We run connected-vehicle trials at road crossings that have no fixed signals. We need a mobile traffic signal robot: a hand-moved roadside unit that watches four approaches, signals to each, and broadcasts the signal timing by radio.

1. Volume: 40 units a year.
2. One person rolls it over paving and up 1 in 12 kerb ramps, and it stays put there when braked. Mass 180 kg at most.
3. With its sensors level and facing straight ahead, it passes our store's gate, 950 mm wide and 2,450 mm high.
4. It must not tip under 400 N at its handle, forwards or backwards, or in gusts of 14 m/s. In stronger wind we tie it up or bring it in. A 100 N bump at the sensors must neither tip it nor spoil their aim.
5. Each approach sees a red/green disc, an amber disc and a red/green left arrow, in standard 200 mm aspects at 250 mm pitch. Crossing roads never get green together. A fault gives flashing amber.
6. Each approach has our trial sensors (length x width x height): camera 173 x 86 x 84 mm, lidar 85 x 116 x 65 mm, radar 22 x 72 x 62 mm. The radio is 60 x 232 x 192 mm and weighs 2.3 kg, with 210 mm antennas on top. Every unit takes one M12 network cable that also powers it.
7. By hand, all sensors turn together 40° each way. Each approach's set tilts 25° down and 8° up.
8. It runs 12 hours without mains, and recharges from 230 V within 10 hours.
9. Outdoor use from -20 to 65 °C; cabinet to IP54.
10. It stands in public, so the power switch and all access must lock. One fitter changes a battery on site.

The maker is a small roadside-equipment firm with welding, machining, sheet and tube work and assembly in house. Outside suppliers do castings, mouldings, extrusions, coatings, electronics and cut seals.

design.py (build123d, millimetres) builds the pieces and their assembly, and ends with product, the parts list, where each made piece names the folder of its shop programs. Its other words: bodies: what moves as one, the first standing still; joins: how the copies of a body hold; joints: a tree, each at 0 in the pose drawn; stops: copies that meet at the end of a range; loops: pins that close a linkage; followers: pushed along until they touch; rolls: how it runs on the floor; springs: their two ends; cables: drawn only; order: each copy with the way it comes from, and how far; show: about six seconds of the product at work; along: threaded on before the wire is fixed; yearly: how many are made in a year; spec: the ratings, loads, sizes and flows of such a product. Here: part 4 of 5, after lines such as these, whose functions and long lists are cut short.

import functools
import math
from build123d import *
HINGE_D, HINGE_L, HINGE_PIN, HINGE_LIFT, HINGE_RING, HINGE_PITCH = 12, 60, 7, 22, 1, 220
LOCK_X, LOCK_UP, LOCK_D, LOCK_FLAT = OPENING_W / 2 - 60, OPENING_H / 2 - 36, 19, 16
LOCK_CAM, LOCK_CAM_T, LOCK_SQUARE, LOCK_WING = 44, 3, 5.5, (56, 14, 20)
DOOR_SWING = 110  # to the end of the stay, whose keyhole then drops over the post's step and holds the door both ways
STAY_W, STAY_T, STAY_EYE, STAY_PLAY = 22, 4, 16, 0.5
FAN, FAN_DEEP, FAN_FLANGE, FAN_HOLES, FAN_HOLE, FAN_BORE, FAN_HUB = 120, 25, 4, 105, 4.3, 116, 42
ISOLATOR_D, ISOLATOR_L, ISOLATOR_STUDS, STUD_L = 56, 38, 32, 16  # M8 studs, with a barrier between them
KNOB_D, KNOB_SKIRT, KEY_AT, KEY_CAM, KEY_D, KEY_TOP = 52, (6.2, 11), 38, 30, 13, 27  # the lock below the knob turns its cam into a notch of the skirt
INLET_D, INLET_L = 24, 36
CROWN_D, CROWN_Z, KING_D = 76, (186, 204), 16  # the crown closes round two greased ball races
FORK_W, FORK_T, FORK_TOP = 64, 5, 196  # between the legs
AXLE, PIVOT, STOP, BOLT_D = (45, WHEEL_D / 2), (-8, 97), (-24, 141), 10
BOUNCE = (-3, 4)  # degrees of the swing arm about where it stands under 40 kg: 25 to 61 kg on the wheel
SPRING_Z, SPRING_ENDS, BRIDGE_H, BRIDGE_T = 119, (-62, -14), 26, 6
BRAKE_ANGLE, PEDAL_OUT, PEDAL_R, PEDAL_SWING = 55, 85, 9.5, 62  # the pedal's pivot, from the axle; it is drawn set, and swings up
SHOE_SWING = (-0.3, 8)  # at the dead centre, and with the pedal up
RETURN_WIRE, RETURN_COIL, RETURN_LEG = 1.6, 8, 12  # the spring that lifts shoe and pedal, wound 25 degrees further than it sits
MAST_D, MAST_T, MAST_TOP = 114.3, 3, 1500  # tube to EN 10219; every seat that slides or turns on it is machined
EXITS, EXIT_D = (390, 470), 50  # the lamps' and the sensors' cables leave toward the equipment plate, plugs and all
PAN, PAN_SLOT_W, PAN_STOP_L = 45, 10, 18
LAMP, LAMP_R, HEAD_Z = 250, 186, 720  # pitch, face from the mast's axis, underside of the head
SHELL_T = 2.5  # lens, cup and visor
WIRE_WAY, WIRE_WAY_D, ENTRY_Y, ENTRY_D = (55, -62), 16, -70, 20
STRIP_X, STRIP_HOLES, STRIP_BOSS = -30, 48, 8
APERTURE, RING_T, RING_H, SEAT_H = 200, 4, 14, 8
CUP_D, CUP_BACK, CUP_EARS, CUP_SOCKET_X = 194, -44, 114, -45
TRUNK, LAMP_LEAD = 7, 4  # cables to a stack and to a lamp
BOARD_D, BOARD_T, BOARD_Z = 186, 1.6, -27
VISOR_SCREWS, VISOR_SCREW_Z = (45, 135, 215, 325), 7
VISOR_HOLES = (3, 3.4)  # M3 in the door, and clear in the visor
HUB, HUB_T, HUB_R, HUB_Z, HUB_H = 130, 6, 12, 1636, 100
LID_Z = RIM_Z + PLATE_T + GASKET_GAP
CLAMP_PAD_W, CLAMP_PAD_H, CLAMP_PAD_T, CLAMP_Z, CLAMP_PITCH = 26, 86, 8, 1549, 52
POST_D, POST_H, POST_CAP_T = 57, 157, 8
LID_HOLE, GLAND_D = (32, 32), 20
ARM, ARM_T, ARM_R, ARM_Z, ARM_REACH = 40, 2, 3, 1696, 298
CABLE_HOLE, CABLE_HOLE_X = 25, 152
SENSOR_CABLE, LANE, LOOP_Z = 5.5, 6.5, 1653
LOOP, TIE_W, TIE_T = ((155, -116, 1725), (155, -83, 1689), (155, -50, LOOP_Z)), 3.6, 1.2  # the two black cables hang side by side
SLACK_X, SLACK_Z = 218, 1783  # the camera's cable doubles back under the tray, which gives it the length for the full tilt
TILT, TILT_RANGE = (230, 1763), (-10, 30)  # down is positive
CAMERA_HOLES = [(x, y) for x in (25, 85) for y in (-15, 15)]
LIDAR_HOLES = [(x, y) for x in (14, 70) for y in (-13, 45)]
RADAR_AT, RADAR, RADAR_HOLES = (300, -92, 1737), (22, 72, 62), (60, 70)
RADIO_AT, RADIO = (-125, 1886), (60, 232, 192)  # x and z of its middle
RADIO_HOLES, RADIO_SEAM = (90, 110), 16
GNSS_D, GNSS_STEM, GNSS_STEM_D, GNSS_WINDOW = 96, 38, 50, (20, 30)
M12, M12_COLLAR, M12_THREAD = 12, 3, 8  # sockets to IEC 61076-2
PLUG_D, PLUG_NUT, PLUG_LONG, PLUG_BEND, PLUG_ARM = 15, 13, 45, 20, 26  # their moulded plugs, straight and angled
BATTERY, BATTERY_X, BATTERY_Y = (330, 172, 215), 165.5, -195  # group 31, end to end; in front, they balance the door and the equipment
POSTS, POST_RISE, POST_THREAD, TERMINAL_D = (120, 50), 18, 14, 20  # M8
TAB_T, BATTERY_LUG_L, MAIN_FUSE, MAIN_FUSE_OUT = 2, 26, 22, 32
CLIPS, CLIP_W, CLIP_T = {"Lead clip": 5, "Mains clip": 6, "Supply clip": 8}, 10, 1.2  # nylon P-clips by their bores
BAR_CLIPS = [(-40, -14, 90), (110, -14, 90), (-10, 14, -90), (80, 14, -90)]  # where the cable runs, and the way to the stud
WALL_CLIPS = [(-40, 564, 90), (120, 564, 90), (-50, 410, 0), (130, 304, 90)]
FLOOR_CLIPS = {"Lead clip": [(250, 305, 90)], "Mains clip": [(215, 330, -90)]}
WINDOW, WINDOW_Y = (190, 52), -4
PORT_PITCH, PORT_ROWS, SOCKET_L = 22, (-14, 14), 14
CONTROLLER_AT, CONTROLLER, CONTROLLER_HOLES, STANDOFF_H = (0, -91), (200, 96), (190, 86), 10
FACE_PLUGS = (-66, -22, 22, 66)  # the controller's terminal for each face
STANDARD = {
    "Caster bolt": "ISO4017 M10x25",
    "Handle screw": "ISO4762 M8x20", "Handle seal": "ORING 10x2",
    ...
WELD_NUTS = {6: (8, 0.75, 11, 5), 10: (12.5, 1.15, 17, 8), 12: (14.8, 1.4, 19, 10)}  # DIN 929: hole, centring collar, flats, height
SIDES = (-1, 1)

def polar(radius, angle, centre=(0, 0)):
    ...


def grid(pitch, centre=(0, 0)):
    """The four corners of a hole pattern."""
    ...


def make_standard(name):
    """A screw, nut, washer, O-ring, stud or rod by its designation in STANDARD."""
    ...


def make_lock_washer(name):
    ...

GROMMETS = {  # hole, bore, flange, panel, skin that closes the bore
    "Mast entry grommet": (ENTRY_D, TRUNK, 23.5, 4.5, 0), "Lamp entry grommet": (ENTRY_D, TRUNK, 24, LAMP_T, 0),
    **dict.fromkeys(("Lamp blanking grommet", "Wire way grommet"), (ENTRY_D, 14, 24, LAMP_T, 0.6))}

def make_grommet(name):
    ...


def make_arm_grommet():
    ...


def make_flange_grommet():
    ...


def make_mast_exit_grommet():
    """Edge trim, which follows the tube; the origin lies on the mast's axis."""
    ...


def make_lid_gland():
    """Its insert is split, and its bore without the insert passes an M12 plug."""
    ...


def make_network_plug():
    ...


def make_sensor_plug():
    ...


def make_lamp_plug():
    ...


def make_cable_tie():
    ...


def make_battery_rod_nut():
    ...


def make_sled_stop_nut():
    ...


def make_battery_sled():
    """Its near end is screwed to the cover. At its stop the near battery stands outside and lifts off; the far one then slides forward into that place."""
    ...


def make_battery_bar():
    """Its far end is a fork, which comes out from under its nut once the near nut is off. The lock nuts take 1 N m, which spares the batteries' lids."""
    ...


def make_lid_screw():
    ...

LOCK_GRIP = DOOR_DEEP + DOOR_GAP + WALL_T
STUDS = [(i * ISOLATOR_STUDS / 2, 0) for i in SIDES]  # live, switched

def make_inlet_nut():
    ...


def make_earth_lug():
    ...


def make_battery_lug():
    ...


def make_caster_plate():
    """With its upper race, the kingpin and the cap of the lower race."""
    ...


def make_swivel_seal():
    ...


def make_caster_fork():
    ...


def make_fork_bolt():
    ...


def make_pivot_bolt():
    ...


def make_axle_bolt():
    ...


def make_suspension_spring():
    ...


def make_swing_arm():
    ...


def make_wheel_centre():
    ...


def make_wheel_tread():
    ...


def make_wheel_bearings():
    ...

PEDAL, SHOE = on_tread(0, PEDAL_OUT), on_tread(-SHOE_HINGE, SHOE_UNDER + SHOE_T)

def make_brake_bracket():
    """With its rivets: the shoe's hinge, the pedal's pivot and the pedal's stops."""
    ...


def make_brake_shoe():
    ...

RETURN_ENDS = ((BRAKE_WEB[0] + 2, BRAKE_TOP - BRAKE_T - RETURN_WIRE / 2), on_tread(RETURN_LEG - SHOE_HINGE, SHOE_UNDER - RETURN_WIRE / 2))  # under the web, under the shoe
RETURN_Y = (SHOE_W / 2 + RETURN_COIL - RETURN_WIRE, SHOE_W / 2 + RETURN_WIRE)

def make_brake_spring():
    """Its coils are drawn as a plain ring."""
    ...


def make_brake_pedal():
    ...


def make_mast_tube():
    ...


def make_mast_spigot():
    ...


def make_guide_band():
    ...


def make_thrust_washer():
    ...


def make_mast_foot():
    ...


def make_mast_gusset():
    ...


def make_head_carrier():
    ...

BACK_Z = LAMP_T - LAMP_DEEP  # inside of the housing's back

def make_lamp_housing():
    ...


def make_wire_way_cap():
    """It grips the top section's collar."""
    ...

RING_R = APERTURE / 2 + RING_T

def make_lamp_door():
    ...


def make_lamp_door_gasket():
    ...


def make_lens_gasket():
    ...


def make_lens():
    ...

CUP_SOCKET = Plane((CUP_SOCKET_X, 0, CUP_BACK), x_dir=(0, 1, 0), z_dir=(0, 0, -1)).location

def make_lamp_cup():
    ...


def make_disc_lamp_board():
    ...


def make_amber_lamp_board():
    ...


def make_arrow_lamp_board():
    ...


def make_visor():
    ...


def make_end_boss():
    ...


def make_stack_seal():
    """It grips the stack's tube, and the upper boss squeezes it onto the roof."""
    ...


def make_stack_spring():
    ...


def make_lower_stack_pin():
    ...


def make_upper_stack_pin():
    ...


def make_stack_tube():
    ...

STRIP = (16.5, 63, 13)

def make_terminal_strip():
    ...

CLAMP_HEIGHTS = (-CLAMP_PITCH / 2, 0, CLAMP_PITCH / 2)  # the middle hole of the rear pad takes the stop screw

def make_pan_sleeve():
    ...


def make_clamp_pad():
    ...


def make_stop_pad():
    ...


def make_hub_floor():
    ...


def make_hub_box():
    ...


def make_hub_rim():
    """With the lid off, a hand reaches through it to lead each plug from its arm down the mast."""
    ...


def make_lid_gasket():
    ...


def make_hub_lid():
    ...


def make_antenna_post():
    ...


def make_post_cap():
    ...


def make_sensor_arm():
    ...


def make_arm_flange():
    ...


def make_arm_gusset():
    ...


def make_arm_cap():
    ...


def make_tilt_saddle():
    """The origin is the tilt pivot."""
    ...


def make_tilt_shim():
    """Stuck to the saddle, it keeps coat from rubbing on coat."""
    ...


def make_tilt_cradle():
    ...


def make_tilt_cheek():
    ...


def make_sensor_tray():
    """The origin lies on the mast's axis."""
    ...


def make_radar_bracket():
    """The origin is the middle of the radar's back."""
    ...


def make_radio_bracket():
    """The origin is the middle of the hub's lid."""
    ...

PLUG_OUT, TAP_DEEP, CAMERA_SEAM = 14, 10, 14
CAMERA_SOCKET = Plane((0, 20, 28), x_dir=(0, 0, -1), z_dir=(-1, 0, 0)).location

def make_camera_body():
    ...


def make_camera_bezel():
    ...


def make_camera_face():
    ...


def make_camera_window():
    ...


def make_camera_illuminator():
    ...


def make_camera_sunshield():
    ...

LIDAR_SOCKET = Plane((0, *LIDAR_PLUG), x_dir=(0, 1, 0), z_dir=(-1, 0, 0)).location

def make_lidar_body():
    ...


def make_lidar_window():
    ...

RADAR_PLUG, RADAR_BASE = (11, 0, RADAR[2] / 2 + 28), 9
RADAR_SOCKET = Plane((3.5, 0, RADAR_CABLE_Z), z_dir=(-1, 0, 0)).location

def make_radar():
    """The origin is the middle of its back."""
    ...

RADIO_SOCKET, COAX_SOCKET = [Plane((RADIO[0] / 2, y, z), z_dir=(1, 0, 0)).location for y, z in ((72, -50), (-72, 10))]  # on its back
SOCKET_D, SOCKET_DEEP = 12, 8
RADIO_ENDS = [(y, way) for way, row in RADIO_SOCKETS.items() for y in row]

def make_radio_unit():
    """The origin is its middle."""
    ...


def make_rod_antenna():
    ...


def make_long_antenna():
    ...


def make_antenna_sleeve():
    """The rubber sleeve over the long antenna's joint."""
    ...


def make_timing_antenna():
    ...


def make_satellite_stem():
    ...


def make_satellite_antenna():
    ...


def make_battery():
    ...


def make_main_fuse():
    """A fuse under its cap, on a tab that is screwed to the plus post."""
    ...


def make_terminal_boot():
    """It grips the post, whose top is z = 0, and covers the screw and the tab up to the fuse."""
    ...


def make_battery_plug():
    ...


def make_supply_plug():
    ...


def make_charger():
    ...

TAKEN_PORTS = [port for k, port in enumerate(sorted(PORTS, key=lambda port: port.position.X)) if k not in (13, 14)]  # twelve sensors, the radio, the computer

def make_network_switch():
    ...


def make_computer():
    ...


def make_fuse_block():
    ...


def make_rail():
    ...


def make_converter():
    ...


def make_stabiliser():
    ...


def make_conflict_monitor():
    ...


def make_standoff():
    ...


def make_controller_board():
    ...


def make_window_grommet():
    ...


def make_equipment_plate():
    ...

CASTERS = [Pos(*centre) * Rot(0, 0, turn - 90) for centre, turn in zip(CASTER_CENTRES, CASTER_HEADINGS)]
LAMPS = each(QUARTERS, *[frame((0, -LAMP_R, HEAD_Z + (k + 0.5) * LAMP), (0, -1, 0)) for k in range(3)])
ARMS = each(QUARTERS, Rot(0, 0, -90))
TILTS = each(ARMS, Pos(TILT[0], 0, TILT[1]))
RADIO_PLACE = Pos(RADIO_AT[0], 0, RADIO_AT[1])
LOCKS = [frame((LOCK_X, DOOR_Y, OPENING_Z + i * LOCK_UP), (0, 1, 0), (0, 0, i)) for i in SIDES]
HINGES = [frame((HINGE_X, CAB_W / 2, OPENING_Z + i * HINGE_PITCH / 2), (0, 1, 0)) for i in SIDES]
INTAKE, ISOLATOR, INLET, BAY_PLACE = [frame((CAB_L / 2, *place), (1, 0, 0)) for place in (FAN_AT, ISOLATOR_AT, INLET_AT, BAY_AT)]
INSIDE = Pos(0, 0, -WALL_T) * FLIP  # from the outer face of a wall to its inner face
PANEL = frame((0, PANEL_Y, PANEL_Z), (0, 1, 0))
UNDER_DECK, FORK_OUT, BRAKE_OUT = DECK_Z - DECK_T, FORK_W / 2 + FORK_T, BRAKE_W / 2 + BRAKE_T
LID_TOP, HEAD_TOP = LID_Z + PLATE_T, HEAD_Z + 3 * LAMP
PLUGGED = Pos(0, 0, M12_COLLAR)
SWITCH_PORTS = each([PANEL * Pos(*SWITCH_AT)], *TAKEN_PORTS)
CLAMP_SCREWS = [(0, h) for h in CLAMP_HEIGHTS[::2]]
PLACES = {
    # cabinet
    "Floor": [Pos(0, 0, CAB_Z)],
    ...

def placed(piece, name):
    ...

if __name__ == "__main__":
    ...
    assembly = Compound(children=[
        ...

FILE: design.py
        *placed(make_inlet_nut(), "Inlet nut"),  # Inlet nut
        *placed(make_battery_sled(), "Battery sled"),  # Battery sled
        *placed(make_battery_rod_nut(), "Battery rod nut"),  # Battery rod nut
        *placed(make_sled_stop_nut(), "Sled stop nut"),  # Sled stop nut
        *placed(make_standard("Sled stop screw"), "Sled stop screw"),  # Sled stop screw
        *placed(make_standard("Sled nut"), "Sled nut"),  # Sled nut
        *placed(make_standard("Sled screw"), "Sled screw"),  # Sled screw
        *placed(make_battery(), "Battery"),  # Battery
        *placed(make_battery_bar(), "Battery bar"),  # Battery bar
        *placed(make_standard("Battery rod"), "Battery rod"),  # Battery rod
        *placed(make_standard("Battery bar nut"), "Battery bar nut"),  # Battery bar nut
        *placed(make_standard("Plug stud"), "Plug stud"),  # Plug stud
        *placed(make_battery_plug(), "Battery plug"),  # Battery plug
        *placed(make_standard("Plug nut"), "Plug nut"),  # Plug nut
        *placed(make_supply_plug(), "Supply plug"),  # Supply plug
        *placed(make_main_fuse(), "Main fuse"),  # Main fuse
        *placed(make_battery_lug(), "Battery lug"),  # Battery lug
        *placed(make_terminal_boot(), "Terminal boot"),  # Terminal boot
        *placed(make_lock_washer("Terminal lock washer"), "Terminal lock washer"),  # Terminal lock washer
        *placed(make_standard("Terminal screw"), "Terminal screw"),  # Terminal screw
        *placed(make_charger(), "Charger"),  # Charger
        *placed(make_standard("Charger screw"), "Charger screw"),  # Charger screw
        *placed(make_standard("Charger nut"), "Charger nut"),  # Charger nut
        *placed(make_earth_lug(), "Earth lug"),  # Earth lug
        *placed(make_standard("Earth nut"), "Earth nut"),  # Earth nut
        *placed(make_equipment_plate(), "Equipment plate"),  # Equipment plate
        *placed(make_standard("Unit nut"), "Unit nut"),  # Unit nut
        *placed(make_standard("Standoff nut"), "Standoff nut"),  # Standoff nut
        *placed(make_window_grommet(), "Window grommet"),  # Window grommet
        *placed(make_network_switch(), "Network switch"),  # Network switch
        *placed(make_computer(), "Computer"),  # Computer
        *placed(make_fuse_block(), "Fuse block"),  # Fuse block
        *placed(make_standard("Unit screw"), "Unit screw"),  # Unit screw
        *placed(make_rail(), "Rail"),  # Rail
        *placed(make_standard("Rail screw"), "Rail screw"),  # Rail screw
        *placed(make_converter(), "Converter"),  # Converter
        *placed(make_stabiliser(), "Stabiliser"),  # Stabiliser
        *placed(make_conflict_monitor(), "Conflict monitor"),  # Conflict monitor
        *placed(make_standoff(), "Standoff"),  # Standoff
        *placed(make_controller_board(), "Controller board"),  # Controller board
        *placed(make_standard("Controller screw"), "Controller screw"),  # Controller screw
        *placed(make_standard("Plate screw"), "Plate screw"),  # Plate screw
        *placed(make_caster_plate(), "Caster plate"),  # Caster plate
        *placed(make_swivel_seal(), "Swivel seal"),  # Swivel seal
        *placed(make_caster_fork(), "Caster fork"),  # Caster fork
        *placed(make_fork_bolt(), "Fork bolt"),  # Fork bolt
        *placed(make_pivot_bolt(), "Pivot bolt"),  # Pivot bolt
        *placed(make_suspension_spring(), "Suspension spring"),  # Suspension spring
        *placed(make_swing_arm(), "Swing arm"),  # Swing arm
        *placed(make_axle_bolt(), "Axle bolt"),  # Axle bolt
        *placed(make_wheel_bearings(), "Wheel bearings"),  # Wheel bearings
        *placed(make_wheel_centre(), "Wheel centre"),  # Wheel centre
        *placed(make_wheel_tread(), "Wheel tread"),  # Wheel tread
        *placed(make_brake_bracket(), "Brake bracket"),  # Brake bracket
        *placed(make_brake_shoe(), "Brake shoe"),  # Brake shoe
        *placed(make_brake_spring(), "Brake spring"),  # Brake spring
        *placed(make_brake_pedal(), "Brake pedal"),  # Brake pedal
        *placed(make_lock_washer("Caster lock washer"), "Caster lock washer"),  # Caster lock washer
        *placed(make_standard("Caster bolt"), "Caster bolt"),  # Caster bolt
        *placed(make_mast_foot(), "Mast foot"),  # Mast foot
        *placed(make_mast_tube(), "Mast tube"),  # Mast tube
        *placed(make_mast_gusset(), "Mast gusset"),  # Mast gusset
        *placed(make_mast_spigot(), "Mast spigot"),  # Mast spigot
        *placed(make_thrust_washer(), "Thrust washer"),  # Thrust washer
        *placed(make_guide_band(), "Guide band"),  # Guide band
        *placed(make_head_carrier(), "Head carrier"),  # Head carrier
        *placed(make_standard("Foot bolt"), "Foot bolt"),  # Foot bolt
        *placed(make_mast_exit_grommet(), "Mast exit grommet"),  # Mast exit grommet
        *placed(make_grommet("Mast entry grommet"), "Mast entry grommet"),  # Mast entry grommet
        *placed(make_end_boss(), "End boss"),  # End boss
        *placed(make_stack_seal(), "Stack seal"),  # Stack seal
        *placed(make_stack_spring(), "Stack spring"),  # Stack spring
        *placed(make_lower_stack_pin(), "Lower stack pin"),  # Lower stack pin
        *placed(make_upper_stack_pin(), "Upper stack pin"),  # Upper stack pin
        *placed(make_stack_tube(), "Stack tube"),  # Stack tube
        *placed(make_standard("Tie rod"), "Tie rod"),  # Tie rod
        *placed(make_standard("Tie rod washer"), "Tie rod washer"),  # Tie rod washer
        *placed(make_standard("Tie rod nut"), "Tie rod nut"),  # Tie rod nut
        *placed(make_lamp_housing(), "Lamp housing"),  # Lamp housing
        *placed(make_grommet("Lamp entry grommet"), "Lamp entry grommet"),  # Lamp entry grommet
        *placed(make_grommet("Lamp blanking grommet"), "Lamp blanking grommet"),  # Lamp blanking grommet
        *placed(make_grommet("Wire way grommet"), "Wire way grommet"),  # Wire way grommet
        *placed(make_wire_way_cap(), "Wire way cap"),  # Wire way cap
        *placed(make_terminal_strip(), "Terminal strip"),  # Terminal strip
        *placed(make_standard("Strip screw"), "Strip screw"),  # Strip screw
        *placed(make_lamp_door(), "Lamp door"),  # Lamp door
        *placed(make_lamp_door_gasket(), "Lamp door gasket"),  # Lamp door gasket
        *placed(make_lens_gasket(), "Lens gasket"),  # Lens gasket
        *placed(make_lens(), "Lens"),  # Lens
        *placed(make_lamp_cup(), "Lamp cup"),  # Lamp cup
        *placed(make_lamp_plug(), "Lamp plug"),  # Lamp plug
        *placed(make_disc_lamp_board(), "Disc lamp board"),  # Disc lamp board
        *placed(make_amber_lamp_board(), "Amber lamp board"),  # Amber lamp board
        *placed(make_arrow_lamp_board(), "Arrow lamp board"),  # Arrow lamp board
        *placed(make_standard("Board screw"), "Board screw"),  # Board screw
        *placed(make_standard("Cup screw"), "Cup screw"),  # Cup screw
        *placed(make_visor(), "Visor"),  # Visor
        *placed(make_standard("Visor screw"), "Visor screw"),  # Visor screw
        *placed(make_standard("Lamp door screw"), "Lamp door screw"),  # Lamp door screw
        *placed(make_pan_sleeve(), "Pan sleeve"),  # Pan sleeve
        *placed(make_clamp_pad(), "Clamp pad"),  # Clamp pad
        *placed(make_stop_pad(), "Stop pad"),  # Stop pad
        *placed(make_standard("Pan clamp screw"), "Pan clamp screw"),  # Pan clamp screw
        *placed(make_standard("Pan lock nut"), "Pan lock nut"),  # Pan lock nut
        *placed(make_lock_washer("Stop lock washer"), "Stop lock washer"),  # Stop lock washer
        *placed(make_standard("Pan stop screw"), "Pan stop screw"),  # Pan stop screw
        *placed(make_hub_floor(), "Hub floor"),  # Hub floor
        *placed(make_hub_box(), "Hub box"),  # Hub box
        *placed(make_hub_rim(), "Hub rim"),  # Hub rim
        *placed(make_lid_gasket(), "Lid gasket"),  # Lid gasket
        *placed(make_standard("Lid spacer"), "Lid spacer"),  # Lid spacer
        *placed(make_hub_lid(), "Hub lid"),  # Hub lid
        *placed(make_lid_screw(), "Lid screw"),  # Lid screw
        *placed(make_lid_gland(), "Lid gland"),  # Lid gland
        *placed(make_antenna_post(), "Antenna post"),  # Antenna post
        *placed(make_post_cap(), "Post cap"),  # Post cap
        *placed(make_satellite_stem(), "Satellite stem"),  # Satellite stem
        *placed(make_satellite_antenna(), "Satellite antenna"),  # Satellite antenna
        *placed(make_radio_bracket(), "Radio bracket"),  # Radio bracket
        *placed(make_radio_unit(), "Radio unit"),  # Radio unit
        *placed(make_standard("Radio screw"), "Radio screw"),  # Radio screw
        *placed(make_timing_antenna(), "Timing antenna"),  # Timing antenna
        *placed(make_rod_antenna(), "Rod antenna"),  # Rod antenna
        *placed(make_long_antenna(), "Long antenna"),  # Long antenna
        *placed(make_antenna_sleeve(), "Antenna sleeve"),  # Antenna sleeve
        *placed(make_arm_flange(), "Arm flange"),  # Arm flange
        *placed(make_sensor_arm(), "Sensor arm"),  # Sensor arm
        *placed(make_arm_cap(), "Arm cap"),  # Arm cap
        *placed(make_arm_gusset(), "Arm gusset"),  # Arm gusset
        *placed(make_arm_grommet(), "Arm grommet"),  # Arm grommet
        *placed(make_flange_grommet(), "Flange grommet"),  # Flange grommet
        *placed(make_lock_washer("Arm lock washer"), "Arm lock washer"),  # Arm lock washer
        *placed(make_standard("Arm screw"), "Arm screw"),  # Arm screw
        *placed(make_tilt_saddle(), "Tilt saddle"),  # Tilt saddle
        *placed(make_tilt_shim(), "Tilt shim"),  # Tilt shim
        *placed(make_tilt_cradle(), "Tilt cradle"),  # Tilt cradle
        *placed(make_tilt_cheek(), "Tilt cheek"),  # Tilt cheek
        *placed(make_standard("Tilt washer"), "Tilt washer"),  # Tilt washer
        *placed(make_standard("Tilt nut"), "Tilt nut"),  # Tilt nut
        *placed(make_standard("Tilt screw"), "Tilt screw"),  # Tilt screw
        *placed(make_sensor_tray(), "Sensor tray"),  # Sensor tray
        *placed(make_standard("Tray screw"), "Tray screw"),  # Tray screw
        *placed(make_standard("Sensor screw"), "Sensor screw"),  # Sensor screw
        *placed(make_camera_body(), "Camera body"),  # Camera body
        *placed(make_camera_bezel(), "Camera bezel"),  # Camera bezel
        *placed(make_camera_face(), "Camera face"),  # Camera face
        *placed(make_camera_window(), "Camera window"),  # Camera window
        *placed(make_camera_illuminator(), "Camera illuminator"),  # Camera illuminator
        *placed(make_camera_sunshield(), "Camera sunshield"),  # Camera sunshield
        *placed(make_lidar_body(), "Lidar body"),  # Lidar body
        *placed(make_lidar_window(), "Lidar window"),  # Lidar window
        *placed(make_radar_bracket(), "Radar bracket"),  # Radar bracket
        *placed(make_radar(), "Radar"),  # Radar
        *placed(make_standard("Radar screw"), "Radar screw"),  # Radar screw
        *placed(make_sensor_plug(), "Sensor plug"),  # Sensor plug
        *placed(make_network_plug(), "Network plug"),  # Network plug
        *placed(make_cable_tie(), "Cable tie"),  # Cable tie
    ])


# ================================================================ pieces
WHITE, BLUE, BLACK, DARK, ZINC = "#f1f2f0 paint", "#1d3563 paint", "#1b1b1d plastic", "#2c2d30 paint", "zinc steel"
MADE = [  # material, finish, pieces
    ("steel DC01", WHITE, ["Floor", "Cabinet wall", "Rear wall", "Deck", "Battery tray", "Sled keeper", "Battery cover", "Service door", "Mast collar"]),
    ("mild steel S235", WHITE, [
        "Caster pad", "Floor beam", "Cross beam", "Deck beam", "Deck trimmer", "Mast bed", "Plate lug", "Handle", "Handle plug", "Door rib", "Stay lug",
        "Mast foot", "Mast tube", "Mast gusset", "Mast spigot", "Head carrier", "Pan sleeve", "Clamp pad", "Stop pad", "Hub floor", "Hub box", "Hub rim"]),
    ("mild steel S235", ZINC, ["Lock cam", "Door stay", "Stay post"]),
    ("steel DC01", ZINC, ["Battery sled", "Battery bar"]),
    ("galvanised steel DX51D", ZINC, ["Equipment plate"]),
    ("aluminium 5052-H32", WHITE, [
        "Hub lid", "Post cap", "Arm flange", "Arm gusset", "Arm cap", "Tilt saddle", "Tilt cradle", "Tilt cheek", "Sensor tray", "Radar bracket", "Radio bracket"]),
    ("aluminium 6063-T6", WHITE, ["Antenna post", "Sensor arm"]),
    ("aluminium 6063-T6", "aluminium", ["Stack tube"]),
    ("acetal (POM)", BLACK, ["End boss", "Thrust washer"]),
    ("PET", "#f1f2f0 plastic", ["Tilt shim"]),
    ("foam", "black foam", ["Door seal", "Collar gasket", "Cover gasket", "Lid gasket", "Stack seal"]),
    ("FR4", "#15171a plastic", ["Disc lamp board", "Amber lamp board", "Arrow lamp board"]),
    ("FR4", "#1d6b3a plastic", ["Controller board"]),
]
WELDED_NUTS = {"Weld nut": 12, "Caster nut": 10, "Battery rod nut": 6, "Sled stop nut": 6, "Collar nut": 6, "Cover nut": 6}
CASTER_PARTS = [
    ("Caster plate", "steel", BLUE, 950), ("Swivel seal", "rubber NBR", "black rubber", 1.5), ("Caster fork", "steel", BLUE, 1300), ("Fork bolt", "steel", ZINC, 72),
    ("Pivot bolt", "steel", ZINC, 20), ("Suspension spring", "spring steel", "#e0b81c paint", 95), ("Swing arm", "steel", BLUE, 420), ("Axle bolt", "steel", ZINC, 62),
    ("Wheel bearings", "bearing steel 100Cr6", ZINC, 130), ("Wheel centre", "PA6", "#cfd0cc plastic", 190), ("Wheel tread", "polyurethane rubber", "#d2281e rubber", 230),
    ("Brake bracket", "steel", ZINC, 173), ("Brake shoe", "steel", ZINC, 57), ("Brake spring", "spring steel", ZINC, 3), ("Brake pedal", "steel", ZINC, 126)]
BOUGHT = {  # unit as sold: (piece, material, finish, grams) for each of its parts
    "sprung swivel caster with toggle brake, wheel 125 x 40, plate 140 x 110, sealed double ball race, working load 25 to 60 kg, static 200 kg": CASTER_PARTS,
    "hexagon weld nut M12, DIN 929": [("Weld nut", "mild steel S235", WHITE, 14)],
    "hexagon weld nut M10, DIN 929": [("Caster nut", "mild steel S235", WHITE, 9.6)],
    "hexagon weld nut M6, DIN 929": [
        (name, "mild steel S235", finish, 3.2) for name, finish in (("Battery rod nut", ZINC), ("Sled stop nut", ZINC), ("Collar nut", WHITE), ("Cover nut", WHITE))],
    "large washer ISO7093 M6, 18 x 1.6, A2": [("Collar spacer", "stainless steel 304", "stainless steel", 2.8)],
    "thick washer M6, DIN 7349, 6.4 x 17 x 3, A2": [("Collar washer", "stainless steel 304", "stainless steel", 4.6)],
    "security button head screw M6 x 12, five lobes with pin, A2": [("Cover screw", "stainless steel 304", "stainless steel", 3.8)],
    "security button head screw M6 x 16, five lobes with pin, A2": [("Collar screw", "stainless steel 304", "stainless steel", 4.5)],
    "security button head screw M6 x 20, five lobes with pin, A2": [("Lid screw", "stainless steel 304", "stainless steel", 5.2)],
    "clevis pin ISO2341 B 6 x 30, 1.6 mm cross hole, zinc-plated": [("Stay pin", "free-cutting steel 11SMnPb30", ZINC, 7.8)],
    "opened split pin ISO1234 1.6 x 12, in 6 mm pin, zinc-plated steel": [("Split pin", "mild steel S235", ZINC, 0.19)],
    **{f"nylon P-clip {d} mm, {CLIP_W} wide, M4, black": [(name, "PA6", BLACK, 0.7)] for name, d in CLIPS.items()},
    "guide band of PTFE tape 9.5 x 2.5, ISO 10766, cut to 325": [("Guide band", "PTFE", "#5a4632 plastic", 17)],
    "spring lock washer M6, DIN 127 B, 6.1 x 11.8 x 1.6": [("Arm lock washer", "stainless spring steel 301", "stainless steel", 0.8)],
    "spring lock washer M8, DIN 127 B, 8.1 x 14.8 x 2": [
        (name, "stainless spring steel 301", "stainless steel", 1.6) for name in ("Stop lock washer", "Terminal lock washer")],
    "spring lock washer M10, DIN 127 B, 10.2 x 18.1 x 2.2": [("Caster lock washer", "spring steel", "black zinc steel", 2.5)],
    "full-length grooved pin 6 x 24, ISO 8740": [(name, "stainless steel 303", "stainless steel", 5.3) for name in ("Lower stack pin", "Upper stack pin")],
    "crest-to-crest wave spring 35 x 27, free length 23, 4.7 N/mm": [("Stack spring", "stainless spring steel 301", "stainless steel", 10)],
    "round rubber cap, bore 19, 6 deep": [("Wire way cap", "rubber EPDM", "black rubber", 1.3)],
    "earth stud M6 x 16 with collar, for welding": [("Earth stud", "mild steel S235", "copper", 5)],
    "flat earth lug for 2.5 mm2, M6": [("Earth lug", "copper", "tin", 1.2)],
    "battery lug for 6 mm2, M8": [("Battery lug", "copper", "tin", 5)],
    "battery lug for 16 mm2, M8": [("Isolator lug", "copper", "tin", 6)],
    "weld-on bullet hinge 12 x 60, 30 kg a pair": [
        ("Hinge pin half", "mild steel S235", WHITE, 31.8), ("Hinge socket half", "mild steel S235", WHITE, 18.6), ("Hinge ring", "brass", "brass", 0.63)],
    "sealed wing-handle cam lock M19 x 10, square drive, 2 keys": [("Lock barrel", "zinc", "chrome", 16), ("Lock plug", "zinc", "chrome", 95)],
    "thin panel nut M19x1, hexagon 22": [("Lock nut", "brass", "nickel", 4)],
    "louvred vent grille with filter mat, 136 square, holes at 105, IP54": [("Vent grille", "ASA", "#e4e5e2 plastic", 95)],
    "axial fan 120 x 120 x 25, 12 V 4 W, 150 m3/h, -30 to 75 C": [("Fan frame", "PBT", BLACK, 100), ("Fan rotor", "PBT", BLACK, 70)],
    "wire finger guard for a 120 mm fan, holes at 105": [("Fan guard", "steel", "chrome", 35)],
    "snap-in drain plug with baffle and mesh for a 12 mm hole, IP55": [("Drain plug", "rubber EPDM", "black rubber", 2)],
    "neutral-cure silicone sealant, white, 8 ml": [("Collar bead", "silicone", "#f1f2f0 rubber", 8)],
    "battery isolator switch 48 V 100 A, M8 studs, panel mount, IP66, locked on or off by the door's key": [
        ("Isolator body", "PA6", BLACK, 240), ("Isolator knob", "PA6", "#c0281e plastic", 25), ("Isolator lock", "zinc", "chrome", 33)],
    "thin panel nut M56x2, hexagon 65": [("Isolator nut", "PA6", BLACK, 12)],
    "sealed mains inlet 230 V 10 A, 3 poles, with fuse and cap, IP67": [("Mains inlet", "PA6", BLACK, 40)],
    "thin panel nut M24x1.5, hexagon 30": [("Inlet nut", "PA6", BLACK, 3)],
    "self-heating LiFePO4 battery 12.8 V 150 Ah, group 31, high-temperature cells for -20 to 75 C, with protection board, thermistor and RS-485": [("Battery", "ABS", "#33363b plastic", 13500)],
    "battery terminal fuse 40 A 58 V on its holder, for an M8 post": [("Main fuse", "copper", BLACK, 60)],
    "battery terminal fuse 25 A 58 V on its holder, for an M8 post": [("Charger fuse", "copper", BLACK, 60)],
    "insulating boot for a 20 mm battery post": [("Terminal boot", "rubber EPDM", "black rubber", 7)],
    "keyed battery connector, 2 poles, 50 A, a mating pair": [(name, "PC", "#8b8e91 plastic", 35) for name in ("Battery plug", "Supply plug")],
    "sealed LiFePO4 charger 230 V to 14.4 V 20 A": [("Charger", "aluminium", "#24529a paint", 1100)],
    "edge grommet 190 x 52 for a 2 mm panel": [("Window grommet", "rubber", "black rubber", 15)],
    "edge grommet for a 50 mm hole, 3 mm wall": [("Mast exit grommet", "rubber EPDM", "black rubber", 6)],
    "split grommet for a 25 mm hole, three 5.5 mm cables, IP54": [("Arm grommet", "rubber EPDM", "black rubber", 4)],
    "split sealing bung for 25 and 30 mm holes, three 5.5 mm cables, IP65": [("Flange grommet", "rubber EPDM", "black rubber", 9)],
    "cable gland M20x1.5 with a split insert for a 5.5 mm cable, IP68": [("Lid gland", "PA6", "#c9cbc6 plastic", 12)],
    "cable tie 3.6 x 100, white": [("Cable tie", "PA6", "#f1f2f0 plastic", 0.5)],
    "straight M12 plug, X-coded, moulded on its cable, IP67": [("Network plug", "TPU", BLACK, 18)],
    "angled M12 plug, X-coded, moulded on its cable, IP67": [("Sensor plug", "TPU", BLACK, 20)],
    "angled M12 plug, 4 poles, moulded on its cable, IP67": [("Lamp plug", "TPU", BLACK, 16)],
    "PoE Ethernet switch, 16 M12 ports, 48 V 8 W, -40 to 75 C": [("Network switch", "aluminium", "#50555c paint", 1200)],
    "fanless edge computer 9 to 36 V 45 W, -34 to 74 C": [("Computer", "aluminium", DARK, 1900)],
    "fuse block with minus bus, 6 blade fuses, 32 V 100 A": [("Fuse block", "PA6", BLACK, 190)],
    "top-hat rail 35 x 7.5 x 150, EN 60715": [("Rail", "steel", ZINC, 50)],
    "DC converter 12 V to 48 V 200 W, 140 W at 70 C, rail mount": [("Converter", "aluminium", "aluminium", 760)],
    "DC stabiliser 12 V to 12 V 100 W, rail mount": [("Stabiliser", "aluminium", "aluminium", 450)],
    "signal conflict monitor 12 V 2 W, 24 lamp inputs, undervoltage trip, RS-485, relay output, rail mount": [("Conflict monitor", "PC", "#c9cbc6 plastic", 180)],
    "male-female hexagon standoff M3 x 10 + 5, 5.5 across flats, brass": [("Standoff", "brass", "brass", 2)],
    "ribbed housing of a 200 mm signal section, 250 x 250 x 120": [("Lamp housing", "PC", BLACK, 540)],
    "door of a 200 mm signal section": [("Lamp door", "PC", BLACK, 175)],
    "self-adhesive door gasket of a 200 mm signal section": [("Lamp door gasket", "foam", "black foam", 1.2)],
    "cap visor of a 200 mm signal section": [("Visor", "ASA", BLACK, 205)],
    "clear 200 mm signal lens": [("Lens", "PC", "clear", 133)],
    "self-adhesive gasket of a 200 mm signal lens": [("Lens gasket", "foam", "black foam", 1.4)],
    "back shell of a 200 mm signal lens, with a sealed M12 socket and its lead": [("Lamp cup", "PC", BLACK, 165)],
    "screw terminal row, 8 ways for 2.5 mm2, 24 A, fixing holes 3.1": [("Terminal strip", "PA6", "#ecebe2 plastic", 20)],
    "bullet network camera with sunshield, PoE 48 V 7 W, IP67": [
        ("Camera body", "aluminium", WHITE, 760), ("Camera bezel", "PC", BLACK, 12), ("Camera face", "aluminium", "#9a9da1 paint", 25), ("Camera window", "glass", "#10161f plastic", 12),
        ("Camera illuminator", "PC", "#b9bdc2 plastic", 3), ("Camera sunshield", "ASA", "#f1f2f0 plastic", 70)],
    "solid-state lidar, PoE 48 V 10 W, IP67": [("Lidar body", "aluminium", DARK, 720), ("Lidar window", "glass", "#4a4526 plastic", 30)],
    "traffic radar 77 GHz, PoE 48 V 4 W, IP67": [("Radar", "PBT", "#26272a plastic", 170)],
    "C-V2X roadside radio 5.9 GHz with 5G modem and satellite receiver, PoE 48 V 12 W, IP67": [("Radio unit", "aluminium", WHITE, 2300)],
    "timing antenna with N plug": [("Timing antenna", "ASA", "#f1f2f0 plastic", 70)],
    "glass-fibre rod antenna 210 mm with N plug": [("Rod antenna", "glass fibre", "#f1f2f0 plastic", 75)],
    "glass-fibre rod antenna 275 mm with N plug": [("Long antenna", "glass fibre", "#f1f2f0 plastic", 93), ("Antenna sleeve", "rubber EPDM", "black rubber", 2)],
    "satellite antenna 96 mm on an M12 stem": [("Satellite stem", "aluminium", WHITE, 40), ("Satellite antenna", "ASA", "#f1f2f0 plastic", 130)],
}


def spot(place, *point):
    return [round(v, 3) for v in (place * Pos(*point)).position]


def heading(place, *way):
    return [round(v, 6) for v in (place * Pos(*way)).position - place.position]


def thread(d, pitch, start, end, male=False):
    return {"male": male, "d": d, "pitch": pitch, "from": list(start), "to": list(end)}


def upright(d, pitch, start, end, male=False, points=((0, 0),)):
    return [thread(d, pitch, (x, y, start), (x, y, end), male) for x, y in points]


def socket_threads(*places):
    return [thread(M12, 1, spot(place, 0, 0, M12_COLLAR + M12_THREAD), spot(place, 0, 0, M12_COLLAR), True) for place in places]


THREADS = {
    **{name: upright(d, {6: 1, 10: 1.5, 12: 1.75}[d], -WELD_NUTS[d][1], WELD_NUTS[d][3]) for name, d in WELDED_NUTS.items()},
    "Caster fork": [thread(BOLT_D, 1.5, (x, way * FORK_OUT, z), (x, way * FORK_W / 2, z)) for (x, z), way in ((PIVOT, -1), (PIVOT, 1), (STOP, 1))],
    "Pivot bolt": upright(BOLT_D, 1.5, -FORK_T, 0, True),
    "Fork bolt": upright(BOLT_D, 1.5, -2 * FORK_OUT, FORK_T - 2 * FORK_OUT, True),
    "Battery": upright(8, 1.25, BATTERY[2] + POST_RISE, BATTERY[2] + POST_RISE - POST_THREAD, points=[(i * POSTS[0], POSTS[1]) for i in SIDES]),
    "Earth stud": upright(6, 1, 16, 3, True),
    "Cover screw": upright(6, 1, -12, 0, True),
    "Collar screw": upright(6, 1, -16, 0, True),
    "Lid screw": upright(6, 1, -20, 0, True),
    "Lock barrel": upright(LOCK_D, 1, 0.2 - LOCK_GRIP, 0, True),
    "Lock nut": upright(LOCK_D, 1, 0, 3),
    "Lock plug": upright(4, 0.7, 0.2 - LOCK_GRIP - LOCK_CAM_T, 6 - LOCK_GRIP),
    "Isolator body": upright(ISOLATOR_D, 2, 10 - ISOLATOR_L, 0, True) + upright(8, 1.25, -ISOLATOR_L - STUD_L, -ISOLATOR_L, True, STUDS),
    "Isolator nut": upright(ISOLATOR_D, 2, 0, 9),
    "Mains inlet": upright(INLET_D, 1.5, -INLET_L, 0, True),
    "Inlet nut": upright(INLET_D, 1.5, 0, 5),
    "Standoff": upright(3, 0.5, -5, 0, True) + upright(3, 0.5, STANDOFF_H, STANDOFF_H - 6),
    **{name: upright(M12, 1, 0, M12_THREAD + 1) for name in ("Network plug", "Sensor plug", "Lamp plug")},
    "Network switch": socket_threads(*TAKEN_PORTS),
    "Lamp cup": socket_threads(CUP_SOCKET),
    "Lamp door": [thread(VISOR_HOLES[0], 0.5, (*polar(RING_R, a), VISOR_SCREW_Z), (*polar(APERTURE / 2, a), VISOR_SCREW_Z)) for a in VISOR_SCREWS],
    "Lid gland": upright(GLAND_D, 1.5, -8, 0, True),
    "Camera body": upright(4, 0.7, 0, TAP_DEEP, points=CAMERA_HOLES) + socket_threads(CAMERA_SOCKET),
    "Lidar body": upright(4, 0.7, 0, TAP_DEEP, points=LIDAR_HOLES) + socket_threads(LIDAR_SOCKET),
    "Radar": [thread(4, 0.7, (0, y, z), (RADAR_BASE, y, z)) for y, z in grid(RADAR_HOLES)] + socket_threads(RADAR_SOCKET),
    "Radio unit": [thread(6, 1, (RADIO[0] / 2, y, z), (0, y, z)) for y, z in grid(RADIO_HOLES)] + socket_threads(RADIO_SOCKET)
    + [thread(SOCKET_D, 1, (0, y, way * RADIO[2] / 2), (0, y, way * (RADIO[2] / 2 - SOCKET_DEEP - 2))) for y, way in RADIO_ENDS],
    **{name: upright(SOCKET_D, 1, -SOCKET_DEEP, 0, True) for name in ("Timing antenna", "Rod antenna", "Long antenna")},
    "Satellite stem": upright(12, 1.75, -8, 0, True),
    "Clamp pad": upright(8, 1.25, 0, CLAMP_PAD_T, points=CLAMP_SCREWS),
    "Stop pad": upright(8, 1.25, 0, CLAMP_PAD_T, points=[(0, h) for h in CLAMP_HEIGHTS]),
}


def pieces():
    table = {name: {"folder": name.lower().replace(" ", "_"), "material": material, "finish": finish} for material, finish, names in MADE for name in names}
    table |= {name: {"bought": size} for name, size in STANDARD.items()}
    table |= {name: {"bought": unit, "material": material, "finish": finish, "grams": grams} for unit, parts in BOUGHT.items() for name, material, finish, grams in parts}
    for name, (hole, bore, flange, panel, skin) in GROMMETS.items():
        unit = f"rubber grommet{', blind,' if skin else ''} for a {hole} mm hole, bore {bore}, flange {flange}, {panel} mm panel"
        table[name] = {"bought": unit, "material": "rubber", "finish": "black rubber"}
    for name, threads in THREADS.items():
        table[name]["threads"] = threads
    for name, size in STANDARD.items():
        if size.startswith(("ISO4762", "ISO7380", "TAPPING")):
            table[name] |= {"material": "stainless steel 304", "finish": "stainless steel"}
        elif size.startswith("ORING"):
            table[name] |= {"material": "rubber EPDM", "finish": "black rubber"}
        elif not size.startswith("NYLON"):
            table[name]["finish"] = "zinc flake steel"
    for name in (*CLIPS, "Split pin"):
        table[name]["flexible"] = True
    table["Caster bolt"]["finish"] = "black zinc steel"
    return table


# ================================================================ what moves, and what holds together
def copies(*names, share=(0, 1)):
    """The copies of the pieces; share (k, n) gives those of the k-th of n like units."""
    k, n = share
    return [f"{name}-{i + 1}" for name in names for i in range(k * len(PLACES[name]) // n, (k + 1) * len(PLACES[name]) // n)]


def place_of(copy):
    name, number = copy.rsplit("-", 1)
    return PLACES[name][int(number) - 1]


def joined(how, these, those):
    """Joins copies to copies in order; the shorter list is shared out evenly."""
    count = max(len(these), len(those))
    return [[these[i * len(these) // count], those[i * len(those) // count], how] for i in range(count)]


CORNERS, WAYS, LEVELS = ("front left", "front right", "rear left", "rear right"), ("front", "right", "rear", "left"), ("lower", "upper")
CAMERA_PARTS = ["Camera body", "Camera bezel", "Camera face", "Camera window", "Camera illuminator", "Camera sunshield"]
NETWORK_PLUGS = copies("Network plug")  # four radars, the radio, the switch


def bodies():
    table = {"cabinet": copies("Floor")}
    for k, corner in enumerate(CORNERS):
        share = (k, 4)
        table[f"{corner} fork"] = copies("Caster fork", "Fork bolt", "Pivot bolt", "Suspension spring", share=share)
        table[f"{corner} swing arm"] = copies("Swing arm", "Wheel bearings", "Axle bolt", "Brake bracket", "Brake spring", share=share)
        table[f"{corner} wheel"] = copies("Wheel centre", "Wheel tread", share=share)
        table[f"{corner} pedal"] = copies("Brake pedal", share=share)
        table[f"{corner} shoe"] = copies("Brake shoe", share=share)
    table["sensor head"] = NETWORK_PLUGS[4:5] + copies(
        "Pan sleeve", "Clamp pad", "Stop pad", "Pan clamp screw", "Pan lock nut", "Pan stop screw", "Stop lock washer", "Hub floor", "Hub box", "Hub rim",
        "Lid gasket", "Lid spacer", "Hub lid", "Lid screw", "Lid gland", "Antenna post", "Post cap", "Satellite stem", "Satellite antenna", "Radio bracket",
        "Radio unit", "Radio screw", "Timing antenna", "Rod antenna", "Long antenna", "Antenna sleeve", "Arm flange", "Sensor arm", "Arm cap", "Arm gusset",
        "Arm grommet", "Flange grommet", "Arm screw", "Arm lock washer", "Tilt saddle", "Tilt shim", "Tilt washer", "Tilt nut", "Tilt screw", "Cable tie")
    for k, way in enumerate(WAYS):
        table[f"{way} tray"] = NETWORK_PLUGS[k:k + 1] + copies(
            "Tilt cradle", "Tilt cheek", "Sensor tray", "Tray screw", "Sensor screw", *CAMERA_PARTS, "Lidar body", "Lidar window", "Radar bracket", "Radar", "Radar screw",
            "Sensor plug", share=(k, 4))
    table["door"] = (copies("Service door", "Door rib", "Door seal", "Hinge socket half", "Lock barrel", "Lock nut", "Vent screw", "Vent nut", "Stay washer", "Stay pin", "Split pin")
                     + ["Vent grille-2", "Earth stud-3", "Earth lug-3", "Earth nut-3"])
    for k, level in enumerate(LEVELS):
        table[f"{level} lock plug"] = copies("Lock plug", "Lock cam", "Cam screw", share=(k, 2))
    table["door stay"] = copies("Door stay")
    table["isolator knob"] = copies("Isolator knob")
    table["isolator lock plug"] = copies("Isolator lock")
    table["fan rotor"] = copies("Fan rotor")
    return table


def joins():
    welds = [
        ("Floor", "Cabinet wall"), ("Floor", "Rear wall"), ("Deck", "Cabinet wall"), ("Deck", "Rear wall"), ("Cabinet wall", "Rear wall"),
        ("Caster pad", "Floor"), ("Caster pad", "Floor beam"), ("Floor beam", "Cabinet wall"), ("Deck beam", "Cabinet wall"), ("Deck beam", "Deck"),
        ("Deck trimmer", "Deck"), ("Mast bed", "Cross beam"), ("Weld nut", "Mast bed"), ("Battery tray", "Cross beam"), ("Sled keeper", "Battery tray"),
        ("Caster nut", "Caster pad"), ("Battery rod nut", "Battery sled"), ("Collar nut", "Deck"), ("Cover nut", "Cabinet wall"), ("Door rib", "Service door"),
        ("Hinge pin half", "Rear wall"), ("Hinge socket half", "Service door"), ("Handle plug", "Handle"),
        ("Sled stop nut", "Battery sled"), ("Stay lug", "Rear wall"),
        ("Mast tube", "Mast foot"), ("Mast gusset", "Mast foot"), ("Mast gusset", "Mast tube"), ("Mast spigot", "Mast tube"),
        ("Clamp pad", "Pan sleeve"), ("Stop pad", "Pan sleeve"), ("Hub floor", "Pan sleeve"), ("Hub box", "Hub floor"), ("Hub rim", "Hub box"),
        ("Antenna post", "Hub lid"), ("Post cap", "Antenna post"),
        ("Sensor arm", "Arm flange"), ("Arm gusset", "Arm flange"), ("Arm gusset", "Sensor arm"), ("Arm cap", "Sensor arm"), ("Tilt saddle", "Sensor arm")]
    presses = [("Unit nut", "Equipment plate"), ("Standoff nut", "Equipment plate"), ("Sled nut", "Battery sled"), ("Plug stud", "Battery bar"),  # clinched
               ("Terminal boot", "Battery"), ("Flange grommet", "Hub box"), ("Antenna sleeve", "Long antenna")]
    glues = [("Door seal", "Service door"), ("Collar gasket", "Deck"), ("Cover gasket", "Cabinet wall"), ("Lid gasket", "Hub rim"), ("Lamp door gasket", "Lamp door"),
             ("Collar bead", "Mast collar"), ("Collar bead", "Mast tube"), ("Tilt shim", "Tilt saddle")]  # gaskets and shims are self-adhesive
    table = [join for how, pairs in (("weld", welds), ("press", presses), ("glue", glues)) for a, b in pairs for join in joined(how, copies(a), copies(b))]
    table += [[a, b, "weld"] for short, long in (("Cross beam", "Floor beam"), ("Deck trimmer", "Deck beam")) for a in copies(short) for b in copies(long)]
    table += joined("weld", copies("Plate lug"), ["Cross beam-2", "Cross beam-1", "Deck beam-2", "Deck beam-2"]) + [["Head carrier-1", "Mast tube-1", "weld"]]
    table += joined("press", copies("Lower stack pin"), copies("End boss")[0::2]) + joined("press", copies("Upper stack pin"), copies("End boss")[1::2])
    table += joined("press", copies("Clip stud"), ["Battery bar-1"] * len(BAR_CLIPS) + ["Cabinet wall-1"] * len(WALL_CLIPS) + ["Floor-1"] * len(FLOOR_CLIPS))
    roofs = copies("Lamp housing")[2::3]
    table += joined("press", copies("Wire way cap"), roofs) + joined("glue", copies("Stack seal"), roofs) + [["Stay lug-1", "Deck beam-2", "weld"]]
    table += joined("snap", copies("Converter", "Stabiliser", "Conflict monitor"), copies("Rail"))
    table += joined("weld", copies("Earth stud"), ["Floor-1", "Floor-1", "Service door-1"]) + [["Battery tray-1", "Floor beam-1", "weld"]]
    return table + joined("glue", copies("Lens gasket")[0::2], copies("Lamp door")) + joined("glue", copies("Lens gasket")[1::2], copies("Lamp cup"))


def hinge(name, on, moves, place, point, axis, **more):
    return {"name": name, "type": "hinge", "on": on, "moves": moves, "at": spot(place, *point), "axis": heading(place, *axis), **more}

def joints():
    table = []
    for k, (corner, caster) in enumerate(zip(CORNERS, CASTERS)):
        fork, arm = f"{corner} fork", f"{corner} swing arm"
        table += [
            hinge(f"{corner} swivel", "cabinet", fork, caster, (0, 0, sum(CROWN_Z) / 2), (0, 0, 1)),
            hinge(f"{corner} suspension", fork, arm, caster, (PIVOT[0], 0, PIVOT[1]), (0, -1, 0), range=list(BOUNCE)),  # below 0 the wheel drops into a dip
            hinge(f"{corner} wheel", arm, f"{corner} wheel", caster, (AXLE[0], 0, AXLE[1]), (0, -1, 0), after={f"{corner} brake": PEDAL_SWING}),
            hinge(f"{corner} brake", arm, f"{corner} pedal", caster, (PEDAL[0], 0, PEDAL[1]), (0, -1, 0), range=[0, PEDAL_SWING]),
            hinge(f"{corner} shoe", arm, f"{corner} shoe", caster, (SHOE[0], 0, SHOE[1]), (0, -1, 0), range=list(SHOE_SWING))]
    table.append(hinge("pan", "cabinet", "sensor head", Location(), (0, 0, CLAMP_Z), (0, 0, 1), range=[-PAN, PAN], holds_by=["Pan clamp screw-1", "Mast spigot-1"]))
    for k, (way, tilt) in enumerate(zip(WAYS, TILTS)):
        table.append(hinge(f"{way} tilt", "sensor head", f"{way} tray", tilt, (0, 0, 0), (0, 1, 0), range=list(TILT_RANGE),
                           holds_by=[f"Tilt washer-{6 * k + 3}", f"Tilt cradle-{k + 1}"]))
    for k, (level, lock) in enumerate(zip(LEVELS, LOCKS)):
        table.append(hinge(f"{level} lock", "door", f"{level} lock plug", lock, (0, 0, 0), (0, 0, 1), range=[0, 90], holds_by=[f"Lock plug-{k + 1}", f"Lock barrel-{k + 1}"]))
    return table + [
        hinge("door", "cabinet", "door", HINGES[0], (0, 0, HINGE_D / 2), (0, 1, 0), range=[0, DOOR_SWING], after={f"{level} lock": 90 for level in LEVELS},
              lifts_off=True, holds_by="hand"),
        hinge("stay", "door", "door stay", place_of("Door stay-1"), (0, 0, STAY_T / 2), (0, 0, 1)),
        hinge("isolator lock", "cabinet", "isolator lock plug", ISOLATOR, (0, -KEY_AT, KNOB_SKIRT[1]), (0, 0, 1), range=[0, 90], holds_by=["Isolator lock-1", "Isolator body-1"]),
        hinge("isolator", "cabinet", "isolator knob", ISOLATOR, (0, 0, 0), (0, 0, 1), range=[0, 90], after={"isolator lock": 90}, holds_by=["Isolator knob-1", "Isolator body-1"]),
        hinge("fan", "cabinet", "fan rotor", INTAKE * INSIDE, (0, 0, FAN_DEEP / 2), (0, 0, 1))]


def stops():
    meetings = [("pan", (-PAN, PAN), "Pan stop screw-1", "Mast spigot-1"), ("door", (DOOR_SWING,), "Door stay-1", "Stay post-1")]
    for k, (corner, way) in enumerate(zip(CORNERS, WAYS)):
        meetings += [(f"{corner} suspension", BOUNCE, f"Swing arm-{k + 1}", f"Fork bolt-{k + 1}"),
                     (f"{corner} brake", (0, PEDAL_SWING), f"Brake pedal-{k + 1}", f"Brake bracket-{k + 1}"),
                     (f"{way} tilt", TILT_RANGE, f"Tilt cradle-{k + 1}", f"Tilt screw-{6 * k + 3}")]
    return [{"joint": joint, "at": end, "between": [a, b]} for joint, ends, a, b in meetings for end in ends]


def springs():
    table = []
    for k, (corner, caster) in enumerate(zip(CORNERS, CASTERS)):
        coil, legs = [spot(caster, x, 0, SPRING_Z) for x in SPRING_ENDS], [spot(caster, x, y - RETURN_COIL, z) for (x, z), y in zip(RETURN_ENDS, RETURN_Y)]
        table += [{"copy": f"Suspension spring-{k + 1}", "from": [f"{corner} fork", coil[0]], "to": [f"{corner} swing arm", coil[1]]},
                  {"copy": f"Brake spring-{k + 1}", "from": [f"{corner} swing arm", legs[0]], "to": [f"{corner} shoe", legs[1]]}]
    return table


# ================================================================ cables
WORLD = Location()
BATTERY_CABLE, BRANCH_CABLE, CONVERTER_CORE = 8, 5.5, 5  # single cores of 16, 6 and 4 mm2
SUPPLY_CABLE, LIGHT_CABLE = 6.2, 3.5  # two cores of 1.5 mm2 for up to 10 A, and of 0.25 mm2 for 1 A or data
MONITOR_CABLE, MAINS_CABLE, EARTH_WIRE, COAX, PIGTAIL = 8, 6.5, 3, 4, 3
BUNDLE_R, TRUNK_R, EXIT_PITCH = 18, 32, 7
GREEN, RED, YELLOW_GREEN = "#1f8a5a rubber", "#b3261e rubber", "#8fae2a rubber"


def run(body, place, *points):
    """Corners of a cable's way, given in a frame, on a body."""
    return [(body, Vector(spot(place, *point))) for point in points]


def cable(d, corners, finish="black rubber"):
    """A cable that runs straight from corner to corner and rounds each one as widely as it can, up to 3.3 diameters, or ten in the loops below the arms."""
    points = [point for _, point in corners]
    lengths = [(b - a).length for a, b in zip(points, points[1:])]
    ways = [(b - a).normalized() for a, b in zip(points, points[1:])]
    turns = [0, *[math.tan(math.radians(a.get_angle(b)) / 2) for a, b in zip(ways, ways[1:])], 0]
    through = [(corners[0][0], points[0], ways[0])]
    for k in range(1, len(points) - 1):
        widest = 10 * d if corners[k][0] != "cabinet" and points[k].Z < ARM_Z - ARM / 2 else 3.3 * d
        back = turns[k] * min(widest, lengths[k - 1] / (turns[k - 1] + turns[k]), lengths[k] / (turns[k] + turns[k + 1]))
        for point, way in ((points[k] - ways[k - 1] * back, ways[k - 1]), (points[k] + ways[k] * back, ways[k])):
            if (point - through[-1][1]).length > 1:
                through.append((corners[k][0], point, way))
    if (points[-1] - through[-1][1]).length <= 1:
        through.pop()
    through.append((corners[-1][0], points[-1], ways[-1]))
    return {"d": d, "finish": finish, "through": [[body, [round(v, 2) for v in point], [round(v, 4) for v in way]] for body, point, way in through]}


def on_plate(*points):
    return run("cabinet", PANEL, *points)


def socket_tip(unit, socket, way):
    return unit[0] + socket[0] + way[0] * SOCKET_L, unit[1] + socket[1] + way[1] * SOCKET_L, socket[2]


def onto_port(n):
    """Over the switch and down onto the plug in port n."""
    x, y, z = spot(PANEL.inverse() * SWITCH_PORTS[n] * PLUGGED, 0, 0, PLUG_LONG)
    return (x, y, z + 24), (x, y, z)


def to_switch(n):
    """Down the mast, out by its upper hole and through the plate's window."""
    (over, plug), lane = onto_port(n), WINDOW_Y + 12
    x, up = EXIT_PITCH * (1.5 - n // 4), EXIT_PITCH * (n % 4 - 1.5)
    return (run("cabinet", WORLD, (x, 12 + up, EXITS[1] + 80), (x, 12 + up, EXITS[1] + up), (x, MAST_D / 2 + 35, EXITS[1] + up))
            + on_plate((over[0], lane, -45), (over[0], lane, over[2]), over, plug))


def sensor_cables():
    hole, table = CABLE_HOLE_X, []
    tied = [[(x + i * SENSOR_CABLE / 2, y, z) for x, y, z in LOOP] for i in SIDES]
    for k, (way, arm) in enumerate(zip(WAYS, ARMS)):
        camera, lidar = [spot(arm.inverse() * plug, PLUG_ARM, 0, PLUG_BEND) for plug in PLACES["Sensor plug"][2 * k:2 * k + 2]]
        radar = spot(arm.inverse() * PLACES["Network plug"][k], 0, 0, PLUG_LONG)
        loops = [  # on the tray, then hanging from the arm
            ([camera, (*camera[:2], SLACK_Z), (SLACK_X, camera[1], SLACK_Z)], tied[0], "black rubber"),
            ([radar, (185, *radar[1:])], tied[1], "black rubber"),
            ([lidar, (lidar[0], lidar[1] + 26, lidar[2]), (163, 104, 1790)], [(158, 96, 1705), (hole, 56, LOOP_Z)], GREEN)]
        for n, (on_tray, hanging, finish) in enumerate(loops):
            y = (n - 1) * LANE
            inside = [(hole, y, LOOP_Z), (hole, y, ARM_Z), (BUNDLE_R, y, ARM_Z), (BUNDLE_R, y, HUB_Z - 60)]
            table.append(cable(SENSOR_CABLE, run(f"{way} tray", arm, *on_tray) + run("sensor head", arm, *hanging, *inside)
                               + run("cabinet", arm, (BUNDLE_R, y, HEAD_Z - 40)) + to_switch(3 * k + n), finish))
    radio, sky = spot(PLACES["Network plug"][4], 0, 0, PLUG_LONG), spot(RADIO_PLACE * COAX_SOCKET, 0, 0, PLUG_OUT)
    network = [radio, (LID_HOLE[0], radio[1] - 14, radio[2]), (*LID_HOLE, radio[2] - 45), (*LID_HOLE, LID_Z - 24), (0, 0, LID_Z - 24), (0, 0, HUB_Z - 60)]
    table.append(cable(SENSOR_CABLE, run("sensor head", WORLD, *network) + run("cabinet", WORLD, (0, 0, HEAD_Z - 40)) + to_switch(12), GREEN))
    under = LID_TOP + POST_H + POST_CAP_T + GNSS_STEM
    return table + [cable(COAX, run("sensor head", WORLD, sky, (-40, *sky[1:]), (0, -55, under - 19), (0, -4, under - 19), (0, -4, under)))]


def lamp_cables():
    level, table = BACK_Z + STRIP_BOSS + 4, []
    for k, x in enumerate(FACE_PLUGS):
        lamp, edge, terminal_z = LAMPS[3 * k], CONTROLLER_AT[1] + CONTROLLER[1] / 2, STANDOFF_H + BOARD_T + 5
        strip = [(STRIP_X + STRIP[0] / 2, -12, level), (24, -14, level), (0, ENTRY_Y, -85), (0, ENTRY_Y, TRUNK_R - LAMP_R), (0, ENTRY_Y - 110, TRUNK_R - LAMP_R)]
        u, v = polar(TRUNK_R, 90 * k - 45)
        z = EXITS[0] + math.copysign(6, v)
        mast = [(u, v, EXITS[1] + 120), (u, v, z), (math.copysign(8, u), MAST_D / 2 + 35, z)]
        table.append(cable(TRUNK, run("cabinet", lamp, *strip) + run("cabinet", WORLD, *mast)
                           + on_plate((x, WINDOW_Y - 13, -45), (x, WINDOW_Y - 13, terminal_z), (x, edge - 3, terminal_z))))
        for n in range(3):
            y, up, lane, way = 4 + 8 * n, n * LAMP, WIRE_WAY[0] + 6 * n - 9, WIRE_WAY[1]
            out, low, deep = -58 - 6 * n, -46 - 6 * n, way - 14
            drip = [(STRIP_X - STRIP[0] / 2, y, level), (-52, y, level), (out, y, deep - 6), (out, low, deep), (lane, low, deep)]  # water drips off below the terminals
            rise = [(lane, 85, way), (lane, up - 85, way)] if n else []
            plug = spot(Pos(0, up, 0) * CUP_SOCKET * PLUGGED, PLUG_ARM, 0, PLUG_BEND)
            loop = [(44, up, deep), (44, up + 64, deep), (plug[0], up + 64, -70), plug]  # it lets the front come off far enough to unplug it
            table.append(cable(LAMP_LEAD, run("cabinet", lamp, *drip, *rise, *loop)))
            table.append(cable(PIGTAIL, run("cabinet", lamp, (CUP_SOCKET_X, up, CUP_BACK + SHELL_T), (CUP_SOCKET_X, up, BOARD_Z - 2), (-6, up, BOARD_Z - 2))))
    return table


def loose(*points):
    return run("cabinet", WORLD, *points)


def fuse_end(place):
    return spot(place, MAIN_FUSE_OUT + MAIN_FUSE / 2, 0, MAIN_FUSE / 2)


def lug_end(place):
    return spot(place, BATTERY_LUG_L, 0, TAB_T / 2)


def through_clips(way, *clips):
    """The ends of a straight stretch through a row of clips."""
    middles = [Vector(spot(place_of(clip), 0, 0, CLIPS[clip.split("-")[0]] / 2 + CLIP_T)) for clip in clips]
    return [tuple(middles[0] - 28 * Vector(way)), tuple(middles[-1] + 28 * Vector(way))]
